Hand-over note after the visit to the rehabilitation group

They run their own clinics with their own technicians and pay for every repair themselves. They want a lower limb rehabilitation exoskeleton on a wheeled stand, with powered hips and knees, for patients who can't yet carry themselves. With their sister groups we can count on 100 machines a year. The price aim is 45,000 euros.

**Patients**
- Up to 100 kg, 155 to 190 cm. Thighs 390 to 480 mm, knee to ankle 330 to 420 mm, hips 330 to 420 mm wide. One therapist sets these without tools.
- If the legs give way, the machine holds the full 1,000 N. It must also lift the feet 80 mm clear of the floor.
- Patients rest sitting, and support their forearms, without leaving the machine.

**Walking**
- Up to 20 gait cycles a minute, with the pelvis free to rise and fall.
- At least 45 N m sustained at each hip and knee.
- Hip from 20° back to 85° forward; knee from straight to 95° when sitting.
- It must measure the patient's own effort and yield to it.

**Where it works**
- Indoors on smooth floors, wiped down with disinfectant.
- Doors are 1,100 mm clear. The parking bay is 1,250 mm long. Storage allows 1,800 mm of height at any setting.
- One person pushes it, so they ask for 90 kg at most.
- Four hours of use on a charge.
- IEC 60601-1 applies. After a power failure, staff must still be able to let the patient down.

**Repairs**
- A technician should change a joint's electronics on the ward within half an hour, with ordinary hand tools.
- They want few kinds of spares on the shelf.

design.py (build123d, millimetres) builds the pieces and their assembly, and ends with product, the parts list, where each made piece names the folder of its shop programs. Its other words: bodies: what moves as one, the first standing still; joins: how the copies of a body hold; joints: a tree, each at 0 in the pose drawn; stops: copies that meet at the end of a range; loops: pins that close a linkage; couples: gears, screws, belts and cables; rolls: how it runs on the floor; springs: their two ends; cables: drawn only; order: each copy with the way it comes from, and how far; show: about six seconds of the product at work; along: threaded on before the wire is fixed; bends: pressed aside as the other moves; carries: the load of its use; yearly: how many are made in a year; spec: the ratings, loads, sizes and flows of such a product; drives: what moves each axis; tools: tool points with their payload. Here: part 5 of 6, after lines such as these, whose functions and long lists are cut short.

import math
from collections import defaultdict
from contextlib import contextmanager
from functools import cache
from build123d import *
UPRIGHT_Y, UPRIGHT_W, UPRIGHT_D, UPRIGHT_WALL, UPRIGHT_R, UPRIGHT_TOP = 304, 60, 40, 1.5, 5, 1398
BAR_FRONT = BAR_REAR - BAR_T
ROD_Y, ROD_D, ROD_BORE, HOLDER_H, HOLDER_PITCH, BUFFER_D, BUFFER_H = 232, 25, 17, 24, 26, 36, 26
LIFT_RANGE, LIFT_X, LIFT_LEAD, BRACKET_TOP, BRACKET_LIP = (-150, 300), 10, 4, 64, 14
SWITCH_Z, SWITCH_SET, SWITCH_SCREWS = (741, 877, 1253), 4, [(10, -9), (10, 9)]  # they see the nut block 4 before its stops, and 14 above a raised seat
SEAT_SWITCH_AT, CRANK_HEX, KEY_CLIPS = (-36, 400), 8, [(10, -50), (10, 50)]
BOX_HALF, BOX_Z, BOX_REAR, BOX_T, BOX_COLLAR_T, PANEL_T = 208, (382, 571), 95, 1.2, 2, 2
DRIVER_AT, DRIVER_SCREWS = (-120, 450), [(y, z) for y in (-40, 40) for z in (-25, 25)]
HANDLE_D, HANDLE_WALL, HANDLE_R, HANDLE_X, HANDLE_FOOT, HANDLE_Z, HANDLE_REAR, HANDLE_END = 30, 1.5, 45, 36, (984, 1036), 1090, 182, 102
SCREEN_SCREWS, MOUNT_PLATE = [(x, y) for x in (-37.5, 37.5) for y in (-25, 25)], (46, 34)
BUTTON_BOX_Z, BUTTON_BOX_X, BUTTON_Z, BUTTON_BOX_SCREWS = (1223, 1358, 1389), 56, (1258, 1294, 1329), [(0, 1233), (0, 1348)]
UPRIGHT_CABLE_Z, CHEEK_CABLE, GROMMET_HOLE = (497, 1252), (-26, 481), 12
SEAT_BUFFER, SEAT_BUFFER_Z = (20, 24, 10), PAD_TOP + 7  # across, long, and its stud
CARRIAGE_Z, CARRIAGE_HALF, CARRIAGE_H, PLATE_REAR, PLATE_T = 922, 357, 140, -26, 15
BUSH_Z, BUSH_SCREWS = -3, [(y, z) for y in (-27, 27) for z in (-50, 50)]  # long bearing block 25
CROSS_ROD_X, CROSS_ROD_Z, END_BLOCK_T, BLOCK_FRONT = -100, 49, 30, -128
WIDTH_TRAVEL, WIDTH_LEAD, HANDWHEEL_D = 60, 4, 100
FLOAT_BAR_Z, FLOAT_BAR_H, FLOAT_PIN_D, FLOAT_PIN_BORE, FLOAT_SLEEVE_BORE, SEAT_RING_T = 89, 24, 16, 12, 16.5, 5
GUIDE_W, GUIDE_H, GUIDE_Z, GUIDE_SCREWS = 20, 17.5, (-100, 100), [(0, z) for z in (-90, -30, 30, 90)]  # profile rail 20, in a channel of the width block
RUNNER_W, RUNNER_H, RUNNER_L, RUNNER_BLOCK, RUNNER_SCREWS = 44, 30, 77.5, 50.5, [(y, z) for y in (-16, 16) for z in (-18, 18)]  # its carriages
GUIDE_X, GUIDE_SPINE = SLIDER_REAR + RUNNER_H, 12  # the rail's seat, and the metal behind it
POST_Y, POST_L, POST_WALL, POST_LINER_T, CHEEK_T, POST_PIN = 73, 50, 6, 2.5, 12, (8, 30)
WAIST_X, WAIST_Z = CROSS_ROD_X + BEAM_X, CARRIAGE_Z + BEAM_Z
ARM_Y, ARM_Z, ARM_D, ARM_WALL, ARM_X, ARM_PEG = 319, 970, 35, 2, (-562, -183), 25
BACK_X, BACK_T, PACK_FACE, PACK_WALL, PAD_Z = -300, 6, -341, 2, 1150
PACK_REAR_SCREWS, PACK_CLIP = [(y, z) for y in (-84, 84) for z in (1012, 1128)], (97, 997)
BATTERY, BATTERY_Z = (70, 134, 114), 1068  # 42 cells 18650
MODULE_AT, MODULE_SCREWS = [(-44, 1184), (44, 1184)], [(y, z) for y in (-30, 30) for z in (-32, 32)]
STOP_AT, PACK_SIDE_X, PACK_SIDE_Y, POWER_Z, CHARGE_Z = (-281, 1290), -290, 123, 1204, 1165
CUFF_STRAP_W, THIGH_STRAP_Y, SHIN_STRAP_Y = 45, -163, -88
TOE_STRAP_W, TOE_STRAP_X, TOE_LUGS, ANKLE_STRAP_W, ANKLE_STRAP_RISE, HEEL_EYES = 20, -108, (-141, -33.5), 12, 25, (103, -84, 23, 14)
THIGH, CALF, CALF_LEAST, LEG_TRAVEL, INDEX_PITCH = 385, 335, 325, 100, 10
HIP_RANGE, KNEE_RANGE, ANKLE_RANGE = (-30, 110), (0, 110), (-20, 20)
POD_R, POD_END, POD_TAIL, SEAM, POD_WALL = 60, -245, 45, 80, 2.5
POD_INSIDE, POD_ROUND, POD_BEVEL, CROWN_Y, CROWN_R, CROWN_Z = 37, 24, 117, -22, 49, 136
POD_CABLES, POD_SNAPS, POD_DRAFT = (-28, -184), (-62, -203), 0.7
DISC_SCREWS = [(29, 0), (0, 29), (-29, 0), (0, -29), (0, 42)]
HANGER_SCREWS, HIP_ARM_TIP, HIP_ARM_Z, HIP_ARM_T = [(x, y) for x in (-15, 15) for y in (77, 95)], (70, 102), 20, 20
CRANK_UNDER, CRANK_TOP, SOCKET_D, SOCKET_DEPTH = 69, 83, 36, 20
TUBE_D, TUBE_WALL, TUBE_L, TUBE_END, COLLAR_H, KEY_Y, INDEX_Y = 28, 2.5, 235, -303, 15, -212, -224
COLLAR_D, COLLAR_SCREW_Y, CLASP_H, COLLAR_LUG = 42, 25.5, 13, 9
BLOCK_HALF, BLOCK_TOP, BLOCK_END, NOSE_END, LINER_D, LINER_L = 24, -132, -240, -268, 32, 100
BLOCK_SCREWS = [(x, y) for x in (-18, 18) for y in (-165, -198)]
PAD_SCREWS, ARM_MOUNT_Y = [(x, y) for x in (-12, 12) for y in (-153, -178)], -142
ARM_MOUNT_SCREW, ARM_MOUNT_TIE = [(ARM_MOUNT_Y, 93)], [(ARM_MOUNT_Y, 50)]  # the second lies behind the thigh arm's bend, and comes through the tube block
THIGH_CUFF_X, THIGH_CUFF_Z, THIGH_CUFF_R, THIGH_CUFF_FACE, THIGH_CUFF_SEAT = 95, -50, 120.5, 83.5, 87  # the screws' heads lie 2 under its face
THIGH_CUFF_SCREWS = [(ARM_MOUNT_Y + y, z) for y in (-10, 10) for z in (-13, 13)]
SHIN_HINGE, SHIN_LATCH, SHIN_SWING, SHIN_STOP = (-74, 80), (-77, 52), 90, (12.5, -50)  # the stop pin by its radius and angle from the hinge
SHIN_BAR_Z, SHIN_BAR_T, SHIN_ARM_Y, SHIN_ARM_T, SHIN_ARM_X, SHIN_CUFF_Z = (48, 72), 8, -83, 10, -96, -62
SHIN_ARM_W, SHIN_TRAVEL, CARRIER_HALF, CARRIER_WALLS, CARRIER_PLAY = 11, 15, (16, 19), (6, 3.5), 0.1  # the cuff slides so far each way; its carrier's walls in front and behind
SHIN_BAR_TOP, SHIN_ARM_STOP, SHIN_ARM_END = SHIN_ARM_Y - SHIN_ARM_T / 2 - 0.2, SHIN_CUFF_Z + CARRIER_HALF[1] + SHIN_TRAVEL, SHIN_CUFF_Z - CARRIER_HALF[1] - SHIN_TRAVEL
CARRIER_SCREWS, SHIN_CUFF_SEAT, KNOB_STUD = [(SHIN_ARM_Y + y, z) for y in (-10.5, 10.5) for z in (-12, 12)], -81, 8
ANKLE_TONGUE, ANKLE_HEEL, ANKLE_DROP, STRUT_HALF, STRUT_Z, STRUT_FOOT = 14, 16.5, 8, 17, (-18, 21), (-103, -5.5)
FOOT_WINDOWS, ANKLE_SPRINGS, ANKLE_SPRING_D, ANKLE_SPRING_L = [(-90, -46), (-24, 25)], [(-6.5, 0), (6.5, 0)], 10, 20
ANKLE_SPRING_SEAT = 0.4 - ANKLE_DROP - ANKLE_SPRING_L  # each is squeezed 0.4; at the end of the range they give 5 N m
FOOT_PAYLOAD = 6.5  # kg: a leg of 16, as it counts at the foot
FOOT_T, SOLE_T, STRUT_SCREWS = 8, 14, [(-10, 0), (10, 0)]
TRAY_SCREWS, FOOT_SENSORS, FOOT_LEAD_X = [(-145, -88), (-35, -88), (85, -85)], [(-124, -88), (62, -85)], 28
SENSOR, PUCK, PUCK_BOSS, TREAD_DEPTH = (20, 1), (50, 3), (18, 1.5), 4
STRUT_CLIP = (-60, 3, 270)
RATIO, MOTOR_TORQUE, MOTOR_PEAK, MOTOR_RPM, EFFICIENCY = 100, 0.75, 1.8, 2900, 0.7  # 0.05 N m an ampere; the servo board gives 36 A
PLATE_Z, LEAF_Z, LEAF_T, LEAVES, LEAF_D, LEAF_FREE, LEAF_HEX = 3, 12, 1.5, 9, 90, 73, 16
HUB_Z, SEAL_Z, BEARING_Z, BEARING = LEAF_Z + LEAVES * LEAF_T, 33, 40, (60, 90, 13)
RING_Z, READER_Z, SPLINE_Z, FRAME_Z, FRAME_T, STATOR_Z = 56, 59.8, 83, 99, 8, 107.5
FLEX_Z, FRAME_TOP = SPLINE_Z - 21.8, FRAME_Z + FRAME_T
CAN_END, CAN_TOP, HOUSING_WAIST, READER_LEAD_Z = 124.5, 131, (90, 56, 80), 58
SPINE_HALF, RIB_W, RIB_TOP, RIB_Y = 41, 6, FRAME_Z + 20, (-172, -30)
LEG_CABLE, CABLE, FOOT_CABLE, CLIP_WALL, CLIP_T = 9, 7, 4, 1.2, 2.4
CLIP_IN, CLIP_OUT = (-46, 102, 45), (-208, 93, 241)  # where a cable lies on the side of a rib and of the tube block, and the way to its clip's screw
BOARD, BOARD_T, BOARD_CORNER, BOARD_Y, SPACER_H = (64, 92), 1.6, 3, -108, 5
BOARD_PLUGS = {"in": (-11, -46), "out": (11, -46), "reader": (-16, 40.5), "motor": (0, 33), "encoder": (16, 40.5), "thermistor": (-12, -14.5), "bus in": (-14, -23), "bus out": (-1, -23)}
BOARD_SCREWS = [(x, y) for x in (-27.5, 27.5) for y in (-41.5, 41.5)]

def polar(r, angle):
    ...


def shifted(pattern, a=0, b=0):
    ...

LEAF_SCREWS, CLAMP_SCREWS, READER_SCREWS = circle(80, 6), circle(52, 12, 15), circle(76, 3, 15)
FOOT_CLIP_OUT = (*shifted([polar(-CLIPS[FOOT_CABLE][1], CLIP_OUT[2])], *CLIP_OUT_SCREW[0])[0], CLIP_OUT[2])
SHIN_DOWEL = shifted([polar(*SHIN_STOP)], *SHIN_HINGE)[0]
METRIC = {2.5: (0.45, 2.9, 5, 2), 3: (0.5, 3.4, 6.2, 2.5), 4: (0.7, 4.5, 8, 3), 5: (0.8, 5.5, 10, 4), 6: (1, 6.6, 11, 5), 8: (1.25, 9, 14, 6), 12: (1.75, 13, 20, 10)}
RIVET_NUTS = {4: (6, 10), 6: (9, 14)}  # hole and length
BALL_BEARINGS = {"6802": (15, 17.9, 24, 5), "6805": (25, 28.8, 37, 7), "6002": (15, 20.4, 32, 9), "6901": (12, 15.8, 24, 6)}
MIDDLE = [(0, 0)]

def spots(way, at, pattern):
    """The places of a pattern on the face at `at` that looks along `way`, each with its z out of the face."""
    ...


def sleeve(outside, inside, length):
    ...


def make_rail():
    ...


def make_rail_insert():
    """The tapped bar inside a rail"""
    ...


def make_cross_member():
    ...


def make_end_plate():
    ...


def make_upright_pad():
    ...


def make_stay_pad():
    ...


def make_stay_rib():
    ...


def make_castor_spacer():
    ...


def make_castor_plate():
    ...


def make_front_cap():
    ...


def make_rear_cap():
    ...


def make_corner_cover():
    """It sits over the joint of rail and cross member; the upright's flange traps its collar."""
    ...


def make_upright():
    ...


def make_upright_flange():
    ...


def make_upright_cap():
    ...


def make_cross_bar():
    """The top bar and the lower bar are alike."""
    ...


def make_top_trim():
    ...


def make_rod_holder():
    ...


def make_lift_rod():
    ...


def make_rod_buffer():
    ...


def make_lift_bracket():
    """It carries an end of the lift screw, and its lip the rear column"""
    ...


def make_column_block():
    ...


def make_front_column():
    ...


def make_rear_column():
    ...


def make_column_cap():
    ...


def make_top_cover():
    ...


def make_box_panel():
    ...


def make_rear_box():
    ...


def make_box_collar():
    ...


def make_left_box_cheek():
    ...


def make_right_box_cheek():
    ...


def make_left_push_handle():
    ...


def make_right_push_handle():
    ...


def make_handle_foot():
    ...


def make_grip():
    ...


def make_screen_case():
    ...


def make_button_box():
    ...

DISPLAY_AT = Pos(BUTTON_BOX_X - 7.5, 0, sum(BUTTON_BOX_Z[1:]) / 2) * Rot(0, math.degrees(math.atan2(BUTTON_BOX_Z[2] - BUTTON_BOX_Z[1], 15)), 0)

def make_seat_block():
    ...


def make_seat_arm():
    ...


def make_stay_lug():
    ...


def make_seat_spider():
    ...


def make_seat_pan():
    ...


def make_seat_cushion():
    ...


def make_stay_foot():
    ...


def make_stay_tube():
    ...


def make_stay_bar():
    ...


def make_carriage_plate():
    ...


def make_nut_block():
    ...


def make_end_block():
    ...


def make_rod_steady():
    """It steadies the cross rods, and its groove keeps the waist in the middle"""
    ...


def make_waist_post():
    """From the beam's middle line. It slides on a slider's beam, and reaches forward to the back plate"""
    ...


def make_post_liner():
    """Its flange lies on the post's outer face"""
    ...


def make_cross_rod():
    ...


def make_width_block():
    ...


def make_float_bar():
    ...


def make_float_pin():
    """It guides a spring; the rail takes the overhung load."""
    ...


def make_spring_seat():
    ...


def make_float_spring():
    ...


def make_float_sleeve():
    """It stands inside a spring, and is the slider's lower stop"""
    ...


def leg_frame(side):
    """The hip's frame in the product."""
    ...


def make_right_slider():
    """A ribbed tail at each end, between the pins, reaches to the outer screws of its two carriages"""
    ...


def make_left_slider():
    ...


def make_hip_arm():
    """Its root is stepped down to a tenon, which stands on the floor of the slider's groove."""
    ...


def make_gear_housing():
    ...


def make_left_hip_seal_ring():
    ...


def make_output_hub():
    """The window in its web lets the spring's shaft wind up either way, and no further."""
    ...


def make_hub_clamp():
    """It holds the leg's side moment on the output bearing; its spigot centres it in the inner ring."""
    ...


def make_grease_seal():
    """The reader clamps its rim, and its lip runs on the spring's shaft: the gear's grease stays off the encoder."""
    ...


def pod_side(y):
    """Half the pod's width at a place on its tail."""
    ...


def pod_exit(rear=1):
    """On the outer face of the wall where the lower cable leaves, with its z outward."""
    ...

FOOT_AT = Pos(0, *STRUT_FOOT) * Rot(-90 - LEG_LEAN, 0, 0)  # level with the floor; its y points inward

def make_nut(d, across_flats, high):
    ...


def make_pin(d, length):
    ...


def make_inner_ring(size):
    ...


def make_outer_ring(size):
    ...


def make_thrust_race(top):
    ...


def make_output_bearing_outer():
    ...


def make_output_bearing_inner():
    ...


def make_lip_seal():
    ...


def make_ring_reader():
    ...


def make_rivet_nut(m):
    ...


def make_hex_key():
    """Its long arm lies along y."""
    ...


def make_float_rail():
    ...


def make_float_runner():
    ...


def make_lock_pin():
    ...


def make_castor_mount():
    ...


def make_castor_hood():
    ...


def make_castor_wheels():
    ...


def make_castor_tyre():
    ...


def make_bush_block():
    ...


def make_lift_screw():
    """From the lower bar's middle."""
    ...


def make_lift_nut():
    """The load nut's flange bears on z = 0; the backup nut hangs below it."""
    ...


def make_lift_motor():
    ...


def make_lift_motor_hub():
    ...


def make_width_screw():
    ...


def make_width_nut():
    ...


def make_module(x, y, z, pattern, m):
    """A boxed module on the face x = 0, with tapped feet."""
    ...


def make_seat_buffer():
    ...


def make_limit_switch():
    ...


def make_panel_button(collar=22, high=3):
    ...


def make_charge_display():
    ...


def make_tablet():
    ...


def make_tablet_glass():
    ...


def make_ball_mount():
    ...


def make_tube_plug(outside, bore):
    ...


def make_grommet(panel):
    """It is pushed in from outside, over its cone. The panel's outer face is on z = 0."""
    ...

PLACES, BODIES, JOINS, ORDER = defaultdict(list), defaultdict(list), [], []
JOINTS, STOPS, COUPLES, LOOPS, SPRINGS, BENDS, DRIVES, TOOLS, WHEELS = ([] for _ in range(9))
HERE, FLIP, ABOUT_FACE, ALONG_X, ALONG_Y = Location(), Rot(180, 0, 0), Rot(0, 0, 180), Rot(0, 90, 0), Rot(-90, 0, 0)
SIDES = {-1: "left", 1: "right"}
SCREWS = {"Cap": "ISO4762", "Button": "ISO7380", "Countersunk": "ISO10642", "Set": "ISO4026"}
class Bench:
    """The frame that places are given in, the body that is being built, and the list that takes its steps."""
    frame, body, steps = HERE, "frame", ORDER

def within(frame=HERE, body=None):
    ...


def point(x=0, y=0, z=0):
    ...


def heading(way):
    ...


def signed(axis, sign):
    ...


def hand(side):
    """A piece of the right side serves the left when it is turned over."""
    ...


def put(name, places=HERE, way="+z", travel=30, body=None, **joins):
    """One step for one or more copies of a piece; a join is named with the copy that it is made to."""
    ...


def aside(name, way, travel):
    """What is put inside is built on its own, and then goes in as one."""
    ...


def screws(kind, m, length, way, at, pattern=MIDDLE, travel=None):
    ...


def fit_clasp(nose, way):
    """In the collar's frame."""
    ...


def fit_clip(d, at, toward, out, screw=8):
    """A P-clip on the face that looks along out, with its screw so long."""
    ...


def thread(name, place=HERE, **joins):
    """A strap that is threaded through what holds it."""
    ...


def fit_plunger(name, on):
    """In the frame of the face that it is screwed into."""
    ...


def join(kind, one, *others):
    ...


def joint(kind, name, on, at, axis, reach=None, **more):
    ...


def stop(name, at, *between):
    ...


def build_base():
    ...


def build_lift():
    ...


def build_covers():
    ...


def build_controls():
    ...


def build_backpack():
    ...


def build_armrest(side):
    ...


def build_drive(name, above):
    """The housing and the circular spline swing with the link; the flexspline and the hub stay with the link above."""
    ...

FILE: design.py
def build_shin_cuff(side, stop_pin):
    """Its arm swings open on a hinge at the pod's front, and a plunger latches it shut. On the arm it is centred on the shank, and locked by the knob."""
    knee, gate, latch, slide = Bench.body, *(f"{SIDES[side]} shin {name}" for name in ("cuff", "latch", "slide"))
    hinge, under, head = [(-side * SHIN_HINGE[0], SHIN_HINGE[1])], SHIN_BAR_TOP - SHIN_BAR_T, SHIN_ARM_Y + SHIN_ARM_T / 2 + 1.6
    with within(body=gate), aside(gate + " and arm", "+y", 12):
        arm = put("Shin arm", Pos(0, SHIN_ARM_Y, 0) * Rot(0, 0, 90 + 90 * side))
        with within(Pos(0, 0, SHIN_CUFF_Z) * Rot(0, 90 + 90 * side, 0), slide):
            with aside(slide + " with cuff", signed("z", side), 60):
                carrier, cuff = put("Cuff carrier"), put("Shin cuff", way="+x")
                screws("Countersunk", 4, 16, "+x", SHIN_CUFF_SEAT, CARRIER_SCREWS)
            knob = put("Cuff knob", Plane((SHIN_ARM_X - SHIN_ARM_W / 2 - KNOB_STUD, SHIN_ARM_Y, 0), x_dir=(0, 0, 1), z_dir=(-1, 0, 0)).location, "-x", 12)
            thread("Shin strap", Pos(0, SHIN_STRAP_Y, 0), tie=cuff)
        end = [(-side * SHIN_ARM_X, SHIN_ARM_Y)]
        washer = put("Strap washer", spots("-z", SHIN_ARM_END, end), "-z", 10)
        screws("Button", 5, 10, "-z", SHIN_ARM_END - 1.2, end)
    put("Hinge washer", spots("-y", head, hinge), "+y", 10)
    put("Shoulder screw 8x20", spots("+y", head, hinge), "+y", 35)
    put("Lock nut M6", spots("-y", head - 20, hinge), "-y", 15)
    with within(Plane((-side * SHIN_LATCH[0], under, SHIN_LATCH[1]), x_dir=(1, 0, 0), z_dir=(0, -1, 0)).location):
        pin = fit_plunger(latch, knee)
    joint("hinge", gate, knee, (hinge[0][0], SHIN_ARM_Y, hinge[0][1]), signed("y", -side), (0, SHIN_SWING), after={latch: 6}, holds_by=[pin, arm])
    for end in (0, SHIN_SWING):
        stop(gate, end, arm, stop_pin)
    joint("slide", slide, gate, (-side * SHIN_ARM_X, SHIN_ARM_Y, SHIN_CUFF_Z), "+z", (-SHIN_TRAVEL, SHIN_TRAVEL), holds_by=[knob, arm])
    stop(slide, -SHIN_TRAVEL, carrier, washer)
    stop(slide, SHIN_TRAVEL, carrier, arm)


def pod_clips(hip):
    """The cable that comes into a pod and the one that leaves it, each with the face that its clip lies on, and its place there."""
    return ((LEG_CABLE, SPINE_HALF, CLIP_IN), (CABLE, BLOCK_HALF, CLIP_OUT)) if hip else ((CABLE, SPINE_HALF, CLIP_IN), (FOOT_CABLE, BLOCK_HALF, FOOT_CLIP_OUT))

def build_pod(side, kind, above):
    """A hip or a knee with the link below it, as far as the end of its tube."""
    label, hip = SIDES[side], kind == "hip"
    name, lower = f"{label} {kind}", f"{label} {'thigh' if hip else 'calf'} length"
    sense, reach, drawn = (-side, HIP_RANGE, 0) if hip else (side, KNEE_RANGE, CALF - CALF_LEAST)
    swap, over = Rot(0, 0, 90 + 90 * side), Rot(0, 90 + 90 * side, 0)
    build_drive(name, above)
    with aside(f"{name} tube block", "-z", 30):
        tube_block = put("Tube block")
        put("Tube liner", Pos(0, NOSE_END, SEAM) * ALONG_Y, "-y", LINER_L + 5, press=tube_block)
        toward = -side if hip else side
        way = signed("x", toward)
        if hip:
            put("Thigh arm", Pos(0, ARM_MOUNT_Y, 0) * swap, way)
        else:
            bracket = put(f"{label.title()} shin bracket", way=way)
            dowel = put("Dowel 6x16", Pos(-side * SHIN_DOWEL[0], SHIN_BAR_TOP - SHIN_BAR_T, SHIN_DOWEL[1]) * ALONG_Y, "+y", 15, press=bracket)
        screws("Cap", 5, 14, way, toward * (BLOCK_HALF + 7), ARM_MOUNT_SCREW)
        screws("Cap", 5, 55, signed("x", -toward), -toward * BLOCK_HALF, ARM_MOUNT_TIE)
    screws("Cap", 5, 16, "+z", FRAME_TOP, BLOCK_SCREWS)
    for d, x, (y, z, angle) in pod_clips(hip):  # with the cover off, plugs and clips lie open
        fit_clip(d, (-side * x, y, z), (0, *polar(1, angle)), signed("x", -side))
    put("Board spacer", [Pos(x, BOARD_Y + y, FRAME_TOP) for x, y in BOARD_SCREWS], travel=10)
    put("Servo board", Pos(0, BOARD_Y, FRAME_TOP + SPACER_H))
    screws("Cap", 3, 12, "+z", FRAME_TOP + SPACER_H + BOARD_T, shifted(BOARD_SCREWS, 0, BOARD_Y))
    shell = put(f"{label.title()} {kind} shell", way="-z", travel=70)
    if hip:
        put("Cuff pad", way="-z", travel=10)
        screws("Countersunk", 5, 16, "-z", POD_INSIDE - 4, PAD_SCREWS)
    else:
        screws("Countersunk", 5, 12, "-z", POD_INSIDE, PAD_SCREWS[::2])
    with within(body=above):
        output = put("Hip hanger" if hip else "Knee crank", way="-z", travel=110)
        screws("Button", 5, 25, "-z", PLATE_Z + 3.5, LEAF_SCREWS)
        put("Joint disc", way="-z")
        screws("Countersunk", 3, 8, "-z", 0, DISC_SCREWS)
    with within(Pos(0, NOSE_END + CLASP_H / 2, SEAM) * swap * Rot(90, 0, 0) * Pos(0, 0, -CLASP_H / 2)):
        fit_clasp(tube_block, signed("z", -side))
    with within(Pos(0, TUBE_END - drawn, SEAM), lower), aside(f"{name} tube", "-y", TUBE_L - 25):
        tube = put("Leg tube")
        with within(Pos(0, SOCKET_DEPTH + COLLAR_H / 2, 0) * swap * ABOUT_FACE * Rot(90, 0, 0) * Pos(0, 0, -COLLAR_H / 2)):
            put("Tube collar", way=signed("z", side), travel=40, clamp=tube)
            screws("Cap", 5, 18, "+x", COLLAR_LUG, [(COLLAR_SCREW_Y, COLLAR_H / 2)])
    key = screws("Cap", 5, 16, "+z", FRAME_TOP, [(0, KEY_Y)])
    with within(Plane((side * BLOCK_HALF, INDEX_Y, SEAM), x_dir=(0, 0, -side), z_dir=(side, 0, 0)).location):
        index = fit_plunger(f"{name} index", name)
    put("Pod grommet", pod_exit(-side), "+z", 15)  # it lies in the seam, and the cover traps it
    with aside(f"{name} cover", "+z", 70):
        cover = put(f"{label.title()} pod cover")
        put("Vent grille", glue=cover)
    join("snap", cover, shell)
    if hip:
        with within(Pos(0, 0, THIGH_CUFF_Z) * over):
            cuff = put("Thigh cuff", way="-x")
            screws("Button", 5, 16, "-x", THIGH_CUFF_SEAT, THIGH_CUFF_SCREWS)
            thread("Thigh strap", Pos(0, THIGH_STRAP_Y, 0), tie=cuff)
    else:
        build_shin_cuff(side, dowel)
    # The stand shares the legs' room: a straight leg's heel comes to the cross member at 27 degrees, the knee bends fully with the hip flexed,
    # and the hip goes past 96 degrees only with the armrest unscrewed. The controller keeps the gait inside these bounds.
    joint("hinge", name, above, (0, 0, BEARING_Z), signed("z", -sense), reach, **({} if hip else {"after": {f"{label} hip": 75}}))
    joint("hinge", f"{name} rotor", name, (0, 0, STATOR_Z), signed("z", -sense))
    joint("slide", lower, name, (0, NOSE_END, SEAM), "-y", (-drawn, LEG_TRAVEL - drawn), after={f"{name} index": 6, "lift": LEG_TRAVEL}, holds_by=[index, tube])
    for end in (-drawn, LEG_TRAVEL - drawn):
        stop(lower, end, tube, key)
    return lower, tube, drawn, output


def build_foot(side):
    """From the ankle's pin."""
    label, shank = SIDES[side], Bench.body
    ankle = f"{label} ankle"
    with within(body=ankle):
        strut = put("Ankle strut")
        springs = [put("Ankle spring", spots("+y", ANKLE_SPRING_SEAT, [at]), "+y", 50, glue=strut) for at in ANKLE_SPRINGS]
        with within(body=shank), aside(f"{label} ankle socket", "+y", 35):
            socket = put("Ankle socket")
            put("Ankle bush", Pos(0, 0, -ANKLE_TONGUE / 2), travel=20, press=socket)
        put("Shoulder screw 8x20", spots("-z", STRUT_Z[0] + 5.5, MIDDLE), "-z", 35)
        fit_clip(FOOT_CABLE, (-side * STRUT_HALF, *STRUT_CLIP[:2]), (0, *polar(1, STRUT_CLIP[2])), signed("x", -side))
        with within(FOOT_AT * Rot(0, 0, 90 + 90 * side)):
            inward = lambda pattern: [(x, side * y) for x, y in pattern]
            plate = put("Footplate", Pos(0, 0, -FOOT_T / 2) * hand(side), "-z")
            screws("Cap", 6, 20, "-z", -FOOT_T, STRUT_SCREWS)
            for x, y in inward(FOOT_SENSORS):
                sensor = put("Force sensor", Pos(x, y, -FOOT_T - SENSOR[1]), "-z", glue=plate)
                put("Sensor puck", Pos(x, y, -FOOT_T - SENSOR[1] - PUCK_BOSS[1] - PUCK[1]), "-z", glue=sensor)
            put(f"{label.title()} sole", Pos(0, 0, -FOOT_T), "-z", glue=plate)
            tray = put(f"{label.title()} foot tray")
            screws("Countersunk", 4, 10, "+z", 3, inward(TRAY_SCREWS))
            thread("Toe strap", Pos(TOE_STRAP_X, side * sum(TOE_LUGS) / 2, 0), tie=tray)
            thread("Ankle strap", Pos(HEEL_EYES[0], side * HEEL_EYES[1], HEEL_EYES[2]) * Rot(0, ANKLE_STRAP_RISE, 0), tie=tray)
            TOOLS.append({"on": tray, "at": point(*inward(TRAY_SCREWS)[1], 3), "payload_kg": FOOT_PAYLOAD})
    joint("hinge", ankle, shank, (0, 0, 0), signed("z", side), ANKLE_RANGE, after={"lift": LEG_TRAVEL}, holds_by=[springs[0], socket])
    BENDS.extend([spring, socket] for spring in springs)
    for end in ANKLE_RANGE:
        stop(ankle, end, socket, strut)
    return socket


def pin_tube(drawn, tube, socket):
    """A tube is bonded in its socket, and pinned."""
    join("glue", tube, socket)
    put("Spring pin 6x36", Pos(-SOCKET_D / 2, TUBE_END - drawn + SOCKET_DEPTH / 2, SEAM) * ALONG_X, "+x", 40, press=tube)


def build_leg(side):
    label = SIDES[side]
    with aside(f"{label} leg", signed("x", side), 70):
        with within(body=f"{label} hip"):
            thigh, thigh_tube, thigh_drawn, _ = build_pod(side, "hip", f"{label} float")
        with within(Pos(0, -THIGH, 0)), aside(f"{label} shank", "-y", 25):
            with within(body=f"{label} knee"):
                calf, calf_tube, calf_drawn, crank = build_pod(side, "knee", thigh)
            with within(body=calf):
                with within(Pos(0, -CALF, SEAM)), aside(f"{label} foot", "-y", 25):
                    socket = build_foot(side)
                pin_tube(calf_drawn, calf_tube, socket)
        with within(body=thigh):
            pin_tube(thigh_drawn, thigh_tube, crank)
    with within(body=f"{label} float"):
        screws("Button", 6, 20, "-z", PLATE_Z + 3, HANGER_SCREWS, travel=150)


def build_product():
    """Every screw in the legs, the drives and the carriage goes in with medium threadlocker. The black cap screws are of class 12.9."""
    build_base()
    build_lift()
    build_covers()
    build_controls()
    for side, label in SIDES.items():
        with within(leg_frame(side)):
            build_leg(side)
        with within(Pos(0, side * ARM_Y, ARM_Z), f"{label} width"):
            build_armrest(side)
    with within(Pos(CROSS_ROD_X, -CARRIAGE_HALF - 2, CARRIAGE_Z) * Rot(90, 0, 0), "handwheel"):
        put("Handwheel")
        screws("Set", 5, 8, "+y", 13, [(0, 9)])
    with within(body="waist"):
        build_backpack()


def placed(name, piece):
    return [place * piece for place in PLACES[name]]


build_product()

def made(material, finish, *names, **more):
    return {name: {"folder": name.lower().replace(" ", "_"), "material": material, "finish": finish, **more} for name in names}


def handed(*names):
    return [f"{label.title()} {name}" for name in names for label in SIDES.values()]


def bought(what, finish, material, parts, **more):
    """The parts of one unit, each with its grams."""
    return {name: {"bought": what, "finish": finish, "material": material, "grams": grams, **more} for name, grams in parts.items()}


def threads(way, at, pattern, d, depth, male=False, pitch=None):
    ends = [(place.position, (place * Pos(0, 0, -depth)).position) for place in spots(way, at, pattern)]
    return [{"male": male, "d": d, "pitch": pitch or METRIC[d][0], "from": [round(v, 3) for v in a], "to": [round(v, 3) for v in b]} for a, b in ends]


STEEL, ALUMINIUM, ALLOY, NYLON = "mild steel S235", "aluminium 6061-T6", "aluminium 7075-T6", "PA12"
WHITE, GREY, BLACK = "#f2f2f4 paint", "#adadb2 paint", "#1c1c1e paint"
WHITE_PLASTIC, BLACK_PLASTIC, ANODISED = "#f2f2f4 plastic", "#1c1c1e plastic", "#1c1c1e anodised aluminium"
STRAIN_WAVE = f"strain wave reducer, cup component set 25, {RATIO} to 1, 67 N m, with four dowel holes in its boss"
MOTOR = f"frameless torque motor 70 x 10, wound for 18 V, {MOTOR_TORQUE} N m, {MOTOR_RPM} rpm, with thermistor"
CASTOR = "twin wheel castor 100 with total brake, M12 stem, 100 kg"
WIDTH_SCREW = f"lead screw Tr16 x {WIDTH_LEAD}, right and left hand, with two nuts and stop rings"
LIFT_SCREW = f"lead screw Tr20 x {LIFT_LEAD} with load nut, backup nut, stop rings and a hexagon socket"
PLUNGER = "index plunger 6 with spring and pull tab, M12"
FLOAT_GUIDE = f"profile rail 20, {GUIDE_Z[1] - GUIDE_Z[0]} long, with two standard ball carriages, each 17.8 kN, static 27.8 kN"
BLACK_SCREWS = [f"{kind} screw M{size}" for kind, sizes in (("Countersunk", ("3x8", "4x10", "4x16", "5x10", "5x12", "5x16", "6x20", "6x25")), ("Button", ("5x10", "5x16", "5x25", "6x20", "8x16")), ("Set", ("5x6",)),
                                                            ("Cap", ("3x16", "4x16", "5x14", "5x18", "5x20", "5x55", "8x25", "8x45"))) for size in sizes]
TABLET = "touch screen 8 inch, 12 V 8 W"

PIECES = {
    **made(STEEL, GREY, "Rail", "Cross member", "End plate", "Upright pad", "Stay pad", "Stay rib", "Castor spacer", "Castor plate"),
    **made(STEEL, "zinc steel", "Flexspline washer"),
    **made(STEEL, WHITE, "Upright", "Upright flange", "Handle foot", *handed("push handle"), "Stay tube"),
    **made("structural steel S355", WHITE, "Seat arm", "Stay lug"),
    **made("structural steel S355", "chrome", "Arm tube"),
    **made(ALUMINIUM, WHITE, "Cross bar", "Rod holder", "Lift bracket", "Column block", "Carriage plate", "Nut block", "End block", "Rod steady", "Waist post", "Width block", "Float bar", *handed("slider"),
           "Arm socket", "Seat block", "Seat spider", "Stay foot", "Back plate"),
    **made(ALLOY, WHITE, "Hip arm"),
    **made(ALLOY, "aluminium", "Hub clamp", "Pod frame"),
    **made(ALUMINIUM, "aluminium", "Rail insert", "Stay bar", "Motor can", "Sensor puck"),
    **made("aluminium 5052-H32", WHITE, "Top trim", "Front column", "Rear column", "Box panel", "Rear box", "Box collar", *handed("box cheek")),
    **made("aluminium 5052-H32", ANODISED, "Trough pan", "Battery strap", "Battery shelf"),
    **made(ALUMINIUM, ANODISED, "Gear housing", "Trough block", "Tube block", "Cuff pad", *handed("back rib"), "Belt bar"),
    **made(ALLOY, ANODISED, "Output hub", *handed("hip seal ring", "knee seal ring"), "Hip hanger", "Knee crank", "Ankle socket", "Ankle strut", "Thigh arm", *handed("shin bracket"), "Shin arm", "Cuff carrier"),
    **made(ALLOY, BLACK, "Footplate"),
    **made(ALLOY, "#3a3a3e anodised aluminium", "Leg tube"),
    **made("hardened shaft steel", "chrome", "Lift rod", "Cross rod", "Float pin"),
    **made("stainless steel 304", "chrome", "Grip tube"),
    **made("alloy steel 42CrMo4", "blackened steel", "Spring shaft", "Spring leaf"),
    **made("stainless steel 303", "stainless steel", "Rotor shaft"),
    **made("spring steel", "#d8d8dc paint", "Float spring"),
    **made("acetal (POM)", "#eeeadc plastic", "Rod buffer", "Spring seat", "Float sleeve", "Tube liner"),
    **made(NYLON, WHITE_PLASTIC, "Post liner"),
    **made("plywood", WHITE, "Seat pan"),
    **made(NYLON, GREY, "Front cap", "Rear cap"),
    **made("ABS", GREY, "Corner cover"),
    **made("ABS", BLACK_PLASTIC, "Joint disc"),
    **made("PC-ABS", WHITE, *handed("pod cover")),
    **made(NYLON, WHITE, "Upright cap", "Column cap", "Top cover", "Screen case", "Button box", "Pack rear"),
    **made(NYLON, BLACK_PLASTIC, "Pack front", *handed("hip shell", "knee shell", "foot tray"), "Thigh cuff", "Shin cuff"),
    **made(NYLON, "#6aa8e8 paint", "Vent grille"),
    **made("foam", "#8e8e93 foam", "Seat cushion"),
    **made("foam", "#333336 foam", "Back pad", "Forearm trough", "Lumbar pad", "Loop pad"),
    **made("rubber", "black rubber", *handed("sole")),
    **made("rubber NBR", "black rubber", "Grease seal"),
    **made("fabric", "black fabric", "Waist belt", "Belt webbing", "Leg loop", "Shoulder strap", "Strap patch", "Strap end", "Thigh strap", "Shin strap", "Toe strap", "Ankle strap"),
    **made("FR4", "green", "Servo board"),

    **{name: {"bought": f"{SCREWS[name.split()[0]]} {name.split()[-1]}", "finish": "blackened steel" if name in BLACK_SCREWS else "stainless steel"} for name in PLACES if " screw M" in name},
    **{f"Rivet nut M{m}": {"bought": f"blind rivet nut M{m}, countersunk head, sheet 0.5-3, knurled steel", "finish": "zinc steel", "material": "steel", "threads": threads("+z", m - length, MIDDLE, m, m)} for m, (_, length) in RIVET_NUTS.items()},
    **{f"Bearing {size} {ring} ring": {"bought": f"BEARING {size}"} for size in BALL_BEARINGS for ring in ("inner", "outer")},
    "Tapping screw 2.9x9.5": {"bought": "TAPPING 2.9x9.5"},
    **{f"Lock nut M{m}": {"bought": f"ISO10511 M{m}"} for m in (4, 6)},
    **{f"Dowel {size}": {"bought": f"ISO2338 {size}"} for size in ("4x12", "6x16", "8x30")},
    "Encoder magnet": {"bought": "MAGNET 6x2.5"},
    **{f"Shoulder screw 8x{length}": {"bought": f"shoulder screw ISO 7379 8 x {length}, M6", "finish": "steel", "material": "steel", "threads": threads("+z", -length, MIDDLE, 6, 11, male=True)} for length in (20, 30, 35, 45)},
    **{f"Spring pin 6x{length}": {"bought": f"spring pin ISO 8752 6 x {length}", "finish": "blackened steel", "material": "spring steel", "grams": 5} for length in (25, 36, 45)},
    **{f"Panel nut M{d}": {"bought": f"panel nut M{d} x 1", "finish": "nickel", "material": "brass", "threads": threads("+z", 3, MIDDLE, d, 3, pitch=1)} for d in (16, 22)},
    **bought("washer 4.3 x 14 x 1", "steel", "steel", {"Rotor washer": 1}),
    **bought("heavy washer DIN 7349, 8.4 x 21 x 4", "steel", "steel", {"Spring washer": 9}),
    **bought("washer 5.3 x 15 x 1.2", "blackened steel", "steel", {"Strap washer": 1.4}),
    **bought("washer 8.4 x 16 x 1.6", "blackened steel", "steel", {"Hinge washer": 1.8}),
    **bought("countersunk washer for M6, 22 x 3", ANODISED, "aluminium", {"Belt washer": 2.4}),
    **bought("self-adhesive EPDM foam pad 100 x 50 x 3", "#333336 foam", "foam", {"Battery pad": 2}),
    **bought("long hexagon key ISO 2936, 8", "zinc steel", "steel", {"Lowering key": 100}),
    **bought(FLOAT_GUIDE, "steel", "steel", {"Float rail": 442}),
    **bought(FLOAT_GUIDE, "steel", "steel", {"Float runner": 300}, threads=threads("-x", GUIDE_X - RUNNER_H, RUNNER_SCREWS, 5, 6)),
    **bought("wave washer 19 x 23.5, for a bearing of 24", "blackened steel", "spring steel", {"Wave washer": 0.3}),
    **bought(f"spacer 6 x 3.2 x {SPACER_H}", "aluminium", "aluminium", {"Board spacer": 0.2}),
    **bought("parallel key ISO 773 4 x 4 x 12", "steel", "steel", {"Rotor key": 1.4}),
    **bought("wrapped bush 25 x 28 x 30, PTFE lined", "bronze", "steel", {"Guide bush": 27}),
    **bought("solid bronze bush 8 x 10 x 14", "bronze", "bronze", {"Ankle bush": 3}),
    **bought("polyurethane rubber spring 10 x 20, 95 Shore A", "black rubber", "rubber", {"Ankle spring": 2}),
    **bought("push-in rubber grommet for a 12 mm hole, 12 x 8, 2 mm panel", "#d8d8dc rubber", "rubber", {"Upright grommet": 0.8}, flexible=True),
    **bought("push-in rubber grommet for a 12 mm hole, 12 x 8, 1 mm panel", "#d8d8dc rubber", "rubber", {"Box grommet": 0.72}, flexible=True),
    **bought("push-in rubber grommet for a 12 mm hole, 12 x 8, 3 mm panel", "black rubber", "rubber", {"Pod grommet": 0.9}, flexible=True),
    **bought("oval blanking grommet for a slot 10 x 49, 2.5 mm panel", "black rubber", "rubber", {"Service cover": 6}, flexible=True),
    **bought("nylon P-clip 4 mm, 10 wide, M4, black", BLACK_PLASTIC, "PA6", {"Small cable clip": 0.5}, flexible=True),
    **bought("nylon P-clip 7 mm, 10 wide, M4, black", BLACK_PLASTIC, "PA6", {"Cable clip": 0.7}, flexible=True),
    **bought("nylon P-clip 9 mm, 10 wide, M4, black", BLACK_PLASTIC, "PA6", {"Large cable clip": 0.9}, flexible=True),
    **bought("thrust ball bearing 51102", "steel", "bearing steel", {"Thrust bearing seat": 12, "Thrust bearing race": 11}),
    **bought("crossed roller bearing 60 x 90 x 13", "steel", "bearing steel", {"Output bearing outer ring": 173, "Output bearing inner ring": 127}),
    **bought("lip seal 70 x 78 x 5", "black rubber", "rubber NBR", {"Lip seal": 5}),
    **bought(STRAIN_WAVE, "steel", "steel", {"Circular spline": 210, "Flexspline": 84, "Wave generator": 126}),
    **bought(MOTOR, "copper", "electrical steel", {"Motor stator": 192}),
    **bought(MOTOR, "nickel", "steel", {"Motor rotor": 72}),
    **bought("magnetic encoder board 37, 14 bit, 5 V", "green plastic", "FR4", {"Motor encoder": 6}),
    **bought("two-track absolute encoder reader 81 x 43, 17 bit, 5 V", "green plastic", "FR4", {"Ring reader": 12}),
    **bought("magnetic code ring 69 x 62", "blackened steel", "steel", {"Link encoder ring": 7}),
    **bought("magnetic code ring 47 x 40", "blackened steel", "steel", {"Gear encoder ring": 3}),
    **bought("film force sensor 20, 1000 N, 3.3 V", BLACK_PLASTIC, "PET", {"Force sensor": 1}),
    **bought(PLUNGER, "blackened steel", "steel", {"Index plunger": 30}, threads=threads("+z", 0, MIDDLE, 12, 8, male=True)),
    **bought(PLUNGER, BLACK_PLASTIC, "steel", {"Index pin": 16}),
    **bought("slit collar 36 for a quick-release lever", BLACK, "aluminium", {"Clasp collar": 19}, threads=threads("-x", -COLLAR_LUG, [(COLLAR_SCREW_Y, CLASP_H / 2)], 5, COLLAR_LUG - 1)),
    **bought("slit collar 28", BLACK, "aluminium", {"Tube collar": 37}, threads=threads("-x", -COLLAR_LUG, [(COLLAR_SCREW_Y, COLLAR_H / 2)], 5, COLLAR_LUG - 1)),
    **bought("quick-release cam lever with screw M5 x 20", BLACK, "aluminium", {"Cam lever": 13}, threads=threads("+z", 0, MIDDLE, 5, 20, male=True)),
    **bought(f"oval knob screw M5 x {KNOB_STUD}", BLACK_PLASTIC, "PA6", {"Cuff knob": 10}, threads=threads("+z", 0, MIDDLE, 5, KNOB_STUD, male=True)),
    **bought("ball lock pin 6 x 25", "steel", "stainless steel", {"Lock pin": 20}),
    **bought("conical rubber buffer 20 x 24 with stud M6 x 10", "black rubber", "rubber", {"Seat buffer": 12}, threads=threads("+z", 0, MIDDLE, 6, SEAT_BUFFER[2], male=True)),
    **bought(CASTOR, WHITE_PLASTIC, "steel", {"Castor mount": 170}, threads=threads("+z", 14, MIDDLE, 12, 14, male=True)),
    **bought(CASTOR, WHITE_PLASTIC, "PA6", {"Castor hood": 260, "Castor wheels": 190}),
    **bought(CASTOR, "black rubber", "polyurethane", {"Castor tyre": 35}),
    **bought("long housed linear plain bearing 25, PTFE lined, 15 kN", WHITE, "aluminium", {"Bush block": 960}, threads=threads("-x", PLATE_REAR, BUSH_SCREWS, 8, 18)),
    **bought(LIFT_SCREW, "steel", "steel", {"Lift screw": 1750}),
    **bought(LIFT_SCREW, "bronze", "bronze", {"Lift nut": 360}),
    **bought(WIDTH_SCREW, "steel", "steel", {"Width screw": 950}),
    **bought(WIDTH_SCREW, "bronze", "bronze", {"Width nut": 150}),
    **bought("bevel gear motor 24 V 15 A, 170 rpm, 10 N m, short-time duty, with Hall encoder, hollow shaft 12", "aluminium", "steel", {"Lift motor": 2100, "Lift motor hub": 130}),
    **bought("handwheel 100, bore 12", BLACK_PLASTIC, "bakelite", {"Handwheel": 170}, threads=threads("+y", 14, [(0, 9)], 5, 8)),
    **bought("ribbed tube plug 25, for a bore of 17", WHITE_PLASTIC, "HDPE", {"Rod plug": 1.6}),
    **bought("ribbed tube plug 16, for a bore of 12", WHITE_PLASTIC, "HDPE", {"Pin plug": 0.8}),
    **bought("ribbed tube plug 30, for a bore of 27", BLACK_PLASTIC, "HDPE", {"Handle plug": 2.6}),
    **bought("rubber grip 29 x 38 x 145, for a tube of 30", "#9a9a9f rubber", "rubber", {"Grip": 55}),
    **bought("ball mount 25 with wing screw and screen plate", WHITE, "aluminium", {"Ball mount": 330}),
    **bought(TABLET, WHITE_PLASTIC, "ABS", {"Tablet": 430}, threads=threads("-z", 4, SCREEN_SCREWS, 4, 10)),
    **bought(TABLET, "black glass", "glass", {"Tablet glass": 45}),
    **bought("reversing motor driver 24 V 20 A with CAN, encoder and eight switch inputs, and through terminals for two pairs", "aluminium", "aluminium", {"Lift driver": 180}, threads=threads("-x", 0, DRIVER_SCREWS, 3, 7)),
    **bought("power board 25 V 70 A, 120 A for 5 s: branch fuses, two safety contactors, brake resistor, 12 V 3 A", "aluminium", "aluminium", {"Power board": 260}, threads=threads("-x", 0, MODULE_SCREWS, 3, 7)),
    **bought("embedded controller 12 V 10 W with two CAN ports", "aluminium", "aluminium", {"Controller": 190}, threads=threads("-x", 0, MODULE_SCREWS, 3, 7)),
    **bought("lithium-ion battery 21.6 V 23.1 Ah, 70 A, 120 A for 5 s, with protection, fuse and thermistor", "#27467a plastic", "PVC", {"Battery": 2200}),
    **bought("inductive proximity switch 24 V, range 6 on all metals, normally closed", BLACK_PLASTIC, "PBT", {"Limit switch": 25}, threads=threads("-y", 0, SWITCH_SCREWS, 3, 8)),
    **bought("push button 16, 24 V 2 A", "chrome", "stainless steel", {"Lift button": 15}, threads=threads("+z", 0, MIDDLE, 16, 11, male=True, pitch=1)),
    **bought("latching push button 16, 24 V 2 A", WHITE_PLASTIC, "PA6", {"Power button": 12}, threads=threads("+z", 0, MIDDLE, 16, 11, male=True, pitch=1)),
    **bought("charging socket 16 with cap, 30 V 7 A", BLACK_PLASTIC, "PA6", {"Charging port": 14}, threads=threads("+z", 0, MIDDLE, 16, 11, male=True, pitch=1)),
    **bought("emergency stop button 22, two opening contacts, 24 V 3 A", "#e8401c plastic", "PA6", {"Stop button": 45}, threads=threads("+z", 0, MIDDLE, 22, 13, male=True, pitch=1)),
    **bought("charge display 12 V", "black glass", "PC", {"Charge display": 12}),
    **bought("safety buckle 50 with two release catches, adjusting at both ends, 9 kN", ANODISED, "aluminium", {"Belt buckle": 85}),
    **bought("adjusting buckle 38 for harnesses, 9 kN", ANODISED, "aluminium", {"Loop buckle": 25}),
    **bought("ladder buckle 50", BLACK_PLASTIC, "acetal (POM)", {"Strap buckle": 12}),
}


def cable(d, *legs, finish="black rubber"):
    """Each leg is a body, a frame, and points in that frame, each with the cable's direction there."""
    through = []
    for body, frame, points in legs:
        with within(frame):
            through += [[body, point(*p[:3]), heading(Vector(*p[3:]).normalized())] for p in points]
    return {"d": d, "finish": finish, "through": through}

def leg_cables(side):
    label, hip = SIDES[side], leg_frame(side)
    knee = hip * Pos(0, -THIGH, 0)
    foot = knee * Pos(0, -CALF, SEAM) * FOOT_AT * Rot(0, 0, 90 + 90 * side)
    rear = lambda points: [(-side * x, y, z, -side * dx, dy, dz) for x, y, z, dx, dy, dz in points]
    outward = lambda points: [(x, side * y, z, dx, side * dy, dz) for x, y, z, dx, dy, dz in points]
    top, plug = FRAME_TOP + SPACER_H + BOARD_T, {name: (x, BOARD_Y + y) for name, (x, y) in BOARD_PLUGS.items()}
    in_clip = lambda d, x, clip, turn: (x + d / 2 + CLIP_WALL, *clip[:2], 0, *polar(1, clip[2] + turn))
    way_in = lambda d: rear([(88, -8, 62, -0.8, -0.45, 0.4), (55.5, -26.5, 80.5, -0.65, -0.5, 0.55), in_clip(d, SPINE_HALF, CLIP_IN, 90), (46, -63, 119, -0.2, -1, 0.8), (36, -84, 126, -0.4, -1, 0), (28, -125, 122, 0, -1, -0.05), (28, -172, 119, 0, -1, 0)])
    way_out = lambda d, x, clip: rear([in_clip(d, x, clip, 90), (pod_side(POD_CABLES[1]) - 1, POD_CABLES[1], SEAM, 1, 0.05, -0.03), (90, -192, 76, 1, -0.6, 0)])
    on_strut, splice = rear([in_clip(FOOT_CABLE, STRUT_HALF, STRUT_CLIP, -90)]), (FOOT_LEAD_X - 20, -65, -FOOT_T - 2.6)
    found = [
        cable(LEG_CABLE, ("waist", HERE, outward([(-285, 78, 1146, 0, 1, -0.1), (-288, 97, 1130, -0.1, 0.1, -1), (BACK_X + LEG_CABLE / 2 + CLIP_WALL, *PACK_CLIP, 0, 0, -1), (-282, 118, 948, 0.4, 0.7, -0.7), (-252, 160, 905, 0.6, 1, -0.7)])),
              (f"{label} float", HERE, outward([(-235, 220, 882, 0, 1, 0), (-290, 270, 895, -1, 0.2, 0.2), (-370, 270, 890, -1, 0.1, -0.2)])), (f"{label} hip", hip, way_in(LEG_CABLE))),
        cable(CABLE, (f"{label} hip", hip, way_out(*pod_clips(True)[1])), (f"{label} thigh length", knee, rear([(185, 110, 66, 0, -1, 0)])), (f"{label} knee", knee, way_in(CABLE))),
        cable(FOOT_CABLE, (f"{label} knee", knee, way_out(*pod_clips(False)[1])), (f"{label} calf length", knee, rear([(150, -280, SEAM, 0, -1, 0)])), (f"{label} ankle", knee * Pos(0, -CALF, SEAM), on_strut),
              (f"{label} ankle", foot, outward([(FOOT_LEAD_X + 3, -10, 8, 0.1, -0.2, -1), (FOOT_LEAD_X + 3, -30.5, -FOOT_T - 2.6, -0.55, -0.83, 0), (*splice, -0.55, -0.83, 0)]))),
        *[cable(2, (f"{label} ankle", foot, outward([(*splice, 0, -1, 0), (splice[0] + way * 14, y, -FOOT_T - 1.5, way, 0, 0), (x - way * SENSOR[0] / 2, y, -FOOT_T - 1.1, way, 0, 0)]))) for way, (x, y) in zip((-1, 1), FOOT_SENSORS)]]
    for body, frame, onward in ((f"{label} hip", hip, True), (f"{label} knee", knee, False)):
        stripped_in = [*rear([(28, -172, 119, 0, -1, 0), (26, -188, 118, -0.3, -1, 0), (8, -203, 116, -1, 0, 0)]), (plug["in"][0], -184, 117, 0, 1, 0.1), (*plug["in"], top + 2, 0, 1, 0)]
        stripped_out = [(*plug["out"], top + 2, 0, -1, 0), (plug["out"][0], -190, 121, 0, -1, 0.1), *rear([(20, -218, 118, 0.6, -1, -0.3), (29, -226, 106, 0, 0, -1), in_clip(*pod_clips(onward)[1], 90)])]
        bus_in = [*rear([(28, -172, 119, 0, -1, 0), (16, -186, 124, -1, 0, 0)]), (-1.2, -165, 122, 0, 1, 0), (-1.2, -146, 123, 0, 1, 0.1), (-9, -135, 126, -1, 0.5, 0), (*plug["bus in"], top + 2, 0, 0, -1)]
        bus_out = [(*plug["bus out"], top + 2, 0, 0, 1), (1.2, -140, 126, 0, -1, 0), (1.2, -165, 126, 0, -1, 0), (1.2, -190, 124, 0, -1, -0.1), *stripped_out[2:]]
        winding = [(0, -27, STATOR_Z + 15, 0, -0.5, 1), (0, -44, CAN_END + 7.5, 0, -1, 0)]
        thermistor = [*winding, (-9, -72, top + 14, 0, -1, 0), (-11.5, -113, top + 14, 0, -1, 0), (*plug["thermistor"], top + 2, 0, 0, -1)]
        found += [cable(4, (body, frame, points), finish="red rubber") for points in (stripped_in, stripped_out)[:1 + onward]]
        found += [cable(d, (body, frame, points), finish="grey rubber") for d, points in ((2, bus_in), (2, bus_out), (1.5, thermistor))]
        found += [cable(5, (body, frame, [*winding, (0, -62, top + 7, 0, -1, -0.7), (*plug["motor"], top + 1, 0, -1, -0.2)]), finish="red rubber"),
                  cable(2, (body, frame, [(8, -16.7, CAN_TOP + 2, 0.3, -1, 0), (14, -48, CAN_END + 4, 0, -1, -0.3), (*plug["encoder"], top, 0, -0.2, -1)]), finish="grey rubber"),
                  cable(2, (body, frame, [(0, -40.6, READER_LEAD_Z, 0, -1, 0), (0, -47, READER_LEAD_Z, 0, -1, 0), (-8, -57, 72, -0.3, 0, 1), (-16, -57, FRAME_Z, 0, 0, 1), (-16, -56, top + 4, 0, 0, 1), (-16, -62, top + 11, 0, -1, 0), (*plug["reader"], top, 0, 0, -1)]), finish="grey rubber")]
    return found


def stand_cables():
    low, high = UPRIGHT_CABLE_Z
    driver = DRIVER_AT[1] + 35
    found = [
        cable(CABLE, ("waist", HERE, [(-276, 68, 1144, 0, 0.3, -1), (-276, 73, 1120, 0, 0, -1), (-278, 73, 1045, 0, 0, -1), (-283, 72, 1008, -0.3, -0.4, -1), (-288, 58, 984, 0, -0.3, -1), (-255, 30, 925, 1, -0.6, -0.3)]),
              ("lift", HERE, [(WAIST_X, 0, 935, 1, 0, 0.2), (-115, 32, 947, 1, 1, 0), (-62, 60, 947, 1, 0, 0), (-26, 43, 948, 1, -0.3, 0.1), (-9, 40, 968, 0, 0, 1), (-9, 40, 1060, 0, 0, 1)]),
              ("frame", HERE, [(12, 40, 1140, 1, 0, 0), (33, 40, 1100, 0, 0, -1), (30, 40, 720, 0, 0, -1), (6, 38, 620, 0, 0, -1), (6, 38, 560, 0, 0, -1), (-10, 60, 470, 0, 0, -1), (-25, 0, 425, 0, -1, 0), (-25, -70, 425, 0, -1, 0)])),
        cable(5, ("frame", HERE, [(-10, -90, 440, 1, 0, 0), (44, 0, 425, 0, 1, 0), (44, 120, 462, 0, 0, 1)])),
        cable(3, ("frame", HERE, [(10, -42, SWITCH_Z[0] - 15, 0, 0, -1), (8, -40, 610, 0, 0, -1), (8, -40, 570, 0, 0, -1), (-25, -85, driver, 0, 0, -1)])),
        cable(3, ("frame", HERE, [(10, -42, SWITCH_Z[1] - 15, 0, 0, -1), (26, -42, 790, 0, 0, -1), (26, -42, 700, 0, 0, -1), (8, -36, 610, 0, 0, -1), (8, -36, 570, 0, 0, -1), (-25, -92, driver, 0, 0, -1)])),
        cable(3, ("frame", HERE, [(BAR_FRONT - PANEL_T, SEAT_SWITCH_AT[0] + 10, SEAT_SWITCH_AT[1], 1, 0, 0), (-28, -45, 404, 0, -1, 0.3), (-28, -70, 418, 0, -1, 0.5)])),
        cable(3, ("frame", HERE, [(-10, -90, 450, 1, 0, 0), (36, 0, 435, 0, 1, 0), (44, 150, 462, 0, 0, 1)])),
        cable(3, ("frame", HERE, [(10, -42, SWITCH_Z[2] - 15, 0, 0, -1), (-6, -42, 1150, 0, 0, -1), (-6, -42, 700, 0, 0, -1), (3, -37, 610, 0, 0, -1), (3, -37, 570, 0, 0, -1), (-25, -100, driver, 0, 0, -1)]))]
    for side, start, end in ((-1, [(-29, -170, 470, 0, -1, 0)], [(45, -UPRIGHT_Y, high, 1, 0, 0), (125, -UPRIGHT_Y, 1352.5, 0.7, 0, 0.7)]),
                             (1, [(-25, -70, 440, 0, 1, 0), (-29, 100, 445, 0, 1, 0)], [(34, UPRIGHT_Y, high + 3, 1, 0, 0.3)])):
        found.append(cable(4, ("frame", HERE, [*start, (CHEEK_CABLE[0], side * BOX_HALF, CHEEK_CABLE[1], 0, side, 0), (-42, side * (UPRIGHT_Y - 20), low - 6, 0, side, 0), (-20, side * UPRIGHT_Y, low, 1, 0, 0.1),
                                               (0, side * UPRIGHT_Y, low + 30, 0, 0, 1), (0, side * UPRIGHT_Y, high - 30, 0, 0, 1), (20, side * UPRIGHT_Y, high, 1, 0, 0.1), *end]), finish="white rubber"))
    found.append(cable(2, ("frame", Pos(0, UPRIGHT_Y, 0), [(34, 0, high + 3, 1, 0, 0.3), (35, 13.5, high + 20, 0, 0, 1), (35, 13.5, 1352, 0, 0, 1)]), ("frame", Pos(0, UPRIGHT_Y, 0) * DISPLAY_AT, [(0, 6, -7, 0, 0, 1)]), finish="grey rubber"))
    for z in BUTTON_Z:
        found.append(cable(2, ("frame", Pos(0, UPRIGHT_Y, 0), [(20, 0, high, 1, 0, 0.1), (25, -10, high - 6, 0, -1, 0), (26, -17, high + 2, 0, 0.1, 1), *([(26, -14, z - 16, 0, 0, 1)] if z > high + 20 else []),
                                                               (BUTTON_BOX_X - 22, -2, z + 2, 1, 0.6, 0)]), finish="grey rubber"))
    for d, points in ((7, [(-246, -60, BATTERY_Z + BATTERY[2] / 2, 0, 0, 1), (-270, -70, 1149, -1, 0, 0)]),
                      (4, [(-270, -20, 1185, 1, 0, 0), (-250, 0, 1185, 0, 1, 0), (-270, 20, 1185, -1, 0, 0)]),
                      (4, [(STOP_AT[0], 0, STOP_AT[1] - 42, 0, 0, -1), (-266, 8, 1233, 1, 0.6, 0), (-248, 62, 1232, 0.5, 1, 0), (-230, 40, 1224, 0, -1, 0), (-240, -10, 1216, -0.5, -1, 0), (-270, -24, 1215, -1, 0, 0)]),
                      *((4, [(PACK_SIDE_X, 22 - PACK_SIDE_Y, z, 0, 1, 0), (-276, -87, z, 1, 0, 0), (-234, -70, z, 0.3, 1, 0), (-228, -10, z - 4, 0, 1, -0.1), (-244, 4, z - 8, -1, 0, 0), (-254, -30, z - 10, 0, -1, 0), (-270, -56, z - 10, -1, 0, 0)])
                        for z in (POWER_Z, CHARGE_Z))):  # the rear shell's leads are long enough to lay it aside
        found.append(cable(d, ("waist", HERE, points), finish="red rubber"))
    return found


def stride(forward, back, hip, knee, trailing_hip, trailing_knee, dip):
    """The pelvis dips on the floats as the legs part."""
    return {"move": {f"{forward} hip": hip, f"{forward} knee": knee, f"{back} hip": trailing_hip, f"{back} knee": trailing_knee, f"{forward} ankle": 0, f"{back} ankle": -trailing_hip, "left float": -dip}, "seconds": 0.6}


if __name__ == "__main__":
    assembly = Compound(children=[
        *placed("Cross member", make_cross_member()),  # Cross member
        *placed("Stay pad", make_stay_pad()),  # Stay pad
        *placed("Stay rib", make_stay_rib()),  # Stay rib
        *placed("End plate", make_end_plate()),  # End plate
        *placed("Upright pad", make_upright_pad()),  # Upright pad
        *placed("Rail", make_rail()),  # Rail
        *placed("Castor spacer", make_castor_spacer()),  # Castor spacer
        *placed("Castor plate", make_castor_plate()),  # Castor plate
        *placed("Rail insert", make_rail_insert()),  # Rail insert
        *placed("Front cap", make_front_cap()),  # Front cap
        *placed("Rear cap", make_rear_cap()),  # Rear cap
        *placed("Corner cover", make_corner_cover()),  # Corner cover
        *placed("Castor tyre", make_castor_tyre()),  # Castor tyre
        *placed("Castor mount", make_castor_mount()),  # Castor mount
        *placed("Castor hood", make_castor_hood()),  # Castor hood
        *placed("Castor wheels", make_castor_wheels()),  # Castor wheels
        *placed("Upright", make_upright()),  # Upright
        *placed("Upright flange", make_upright_flange()),  # Upright flange
        *placed("Rivet nut M6", make_rivet_nut(6)),  # Rivet nut M6
        *placed("Rivet nut M4", make_rivet_nut(4)),  # Rivet nut M4
        *placed("Upright grommet", make_grommet(UPRIGHT_WALL)),  # Upright grommet
        *placed("Upright cap", make_upright_cap()),  # Upright cap
        *placed("Cross bar", make_cross_bar()),  # Cross bar
        *placed("Rod holder", make_rod_holder()),  # Rod holder
        *placed("Lift bracket", make_lift_bracket()),  # Lift bracket
        *placed("Bearing 6002 outer ring", make_outer_ring("6002")),  # Bearing 6002 outer ring
        *placed("Bearing 6002 inner ring", make_inner_ring("6002")),  # Bearing 6002 inner ring
        *placed("Thrust bearing seat", make_thrust_race(top=False)),  # Thrust bearing seat
        *placed("Thrust bearing race", make_thrust_race(top=True)),  # Thrust bearing race
        *placed("Column block", make_column_block()),  # Column block
        *placed("Lift rod", make_lift_rod()),  # Lift rod
        *placed("Rod buffer", make_rod_buffer()),  # Rod buffer
        *placed("Carriage plate", make_carriage_plate()),  # Carriage plate
        *placed("Bush block", make_bush_block()),  # Bush block
        *placed("Lift screw", make_lift_screw()),  # Lift screw
        *placed("Lift nut", make_lift_nut()),  # Lift nut
        *placed("Nut block", make_nut_block()),  # Nut block
        *placed("Width nut", make_width_nut()),  # Width nut
        *placed("Width screw", make_width_screw()),  # Width screw
        *placed("Width block", make_width_block()),  # Width block
        *placed("Guide bush", sleeve(28, ROD_D + 0.04, 30)),  # Guide bush
        *placed("Left slider", make_left_slider()),  # Left slider
        *placed("Float sleeve", make_float_sleeve()),  # Float sleeve
        *placed("Hip arm", make_hip_arm()),  # Hip arm
        *placed("Float pin", make_float_pin()),  # Float pin
        *placed("Float spring", make_float_spring()),  # Float spring
        *placed("Spring seat", make_spring_seat()),  # Spring seat
        *placed("Float bar", make_float_bar()),  # Float bar
        *placed("End block", make_end_block()),  # End block
        *placed("Bearing 6901 outer ring", make_outer_ring("6901")),  # Bearing 6901 outer ring
        *placed("Bearing 6901 inner ring", make_inner_ring("6901")),  # Bearing 6901 inner ring
        *placed("Right slider", make_right_slider()),  # Right slider
        *placed("Waist post", make_waist_post()),  # Waist post
        *placed("Rod steady", make_rod_steady()),  # Rod steady
        *placed("Post liner", make_post_liner()),  # Post liner
        *placed("Dowel 8x30", make_pin(*POST_PIN)),  # Dowel 8x30
        *placed("Float rail", make_float_rail()),  # Float rail
        *placed("Float runner", make_float_runner()),  # Float runner
        *placed("Cross rod", make_cross_rod()),  # Cross rod
        *placed("Rod plug", make_tube_plug(ROD_D, ROD_BORE)),  # Rod plug
        *placed("Pin plug", make_tube_plug(FLOAT_PIN_D, FLOAT_PIN_BORE)),  # Pin plug
        *placed("Lift motor", make_lift_motor()),  # Lift motor
        *placed("Lift motor hub", make_lift_motor_hub()),  # Lift motor hub
        *placed("Box panel", make_box_panel()),  # Box panel
        *placed("Lift driver", make_module(30, 100, 70, DRIVER_SCREWS, 3)),  # Lift driver
        *placed("Rear column", make_rear_column()),  # Rear column
        *placed("Limit switch", make_limit_switch()),  # Limit switch
        *placed("Rear box", make_rear_box()),  # Rear box
        *placed("Box collar", make_box_collar()),  # Box collar
        *placed("Left box cheek", make_left_box_cheek()),  # Left box cheek
        *placed("Box grommet", make_grommet(BOX_T)),  # Box grommet
        *placed("Right box cheek", make_right_box_cheek()),  # Right box cheek
        *placed("Seat arm", make_seat_arm()),  # Seat arm
        *placed("Stay lug", make_stay_lug()),  # Stay lug
        *placed("Seat spider", make_seat_spider()),  # Seat spider
        *placed("Seat pan", make_seat_pan()),  # Seat pan
        *placed("Seat cushion", make_seat_cushion()),  # Seat cushion
        *placed("Seat block", make_seat_block()),  # Seat block
        *placed("Stay tube", make_stay_tube()),  # Stay tube
        *placed("Stay bar", make_stay_bar()),  # Stay bar
        *placed("Spring pin 6x25", sleeve(6, 3.6, 25)),  # Spring pin 6x25
        *placed("Lock pin", make_lock_pin()),  # Lock pin
        *placed("Seat buffer", make_seat_buffer()),  # Seat buffer
        *placed("Stay foot", make_stay_foot()),  # Stay foot
        *placed("Lock nut M6", make_nut(6, 10, 7)),  # Lock nut M6
        *placed("Lock nut M4", make_nut(4, 7, 5)),  # Lock nut M4
        *placed("Lowering key", make_hex_key()),  # Lowering key
        *placed("Front column", make_front_column()),  # Front column
        *placed("Top cover", make_top_cover()),  # Top cover
        *placed("Top trim", make_top_trim()),  # Top trim
        *placed("Column cap", make_column_cap()),  # Column cap
        *placed("Handle foot", make_handle_foot()),  # Handle foot
        *placed("Left push handle", make_left_push_handle()),  # Left push handle
        *placed("Grip", make_grip()),  # Grip
        *placed("Handle plug", make_tube_plug(HANDLE_D, HANDLE_D - 2 * HANDLE_WALL)),  # Handle plug
        *placed("Right push handle", make_right_push_handle()),  # Right push handle
        *placed("Ball mount", make_ball_mount()),  # Ball mount
        *placed("Screen case", make_screen_case()),  # Screen case
        *placed("Tablet", make_tablet()),  # Tablet
        *placed("Tablet glass", make_tablet_glass()),  # Tablet glass
        *placed("Button box", make_button_box()),  # Button box
        *placed("Lift button", make_panel_button()),  # Lift button
        *placed("Panel nut M16", make_nut(16, 19, 3)),  # Panel nut M16
        *placed("Power button", make_panel_button(collar=20)),  # Power button
        *placed("Charge display", make_charge_display()),  # Charge display
        *placed("Gear housing", make_gear_housing()),  # Gear housing
        *placed("Dowel 4x12", make_pin(4, 12)),  # Dowel 4x12
        *placed("Ring reader", make_ring_reader()),  # Ring reader
        *placed("Grease seal", make_grease_seal()),  # Grease seal
        *placed("Output hub", make_output_hub()),  # Output hub
        *placed("Left hip seal ring", make_left_hip_seal_ring()),  # Left hip seal ring
        *placed("Lip seal", make_lip_seal()),  # Lip seal
        *placed("Output bearing outer ring", make_output_bearing_outer()),  # Output bearing outer ring
        *placed("Output bearing inner ring", make_output_bearing_inner()),  # Output bearing inner ring
        *placed("Bearing 6805 outer ring", make_outer_ring("6805")),  # Bearing 6805 outer ring
        *placed("Bearing 6805 inner ring", make_inner_ring("6805")),  # Bearing 6805 inner ring
        *placed("Hub clamp", make_hub_clamp()),  # Hub clamp
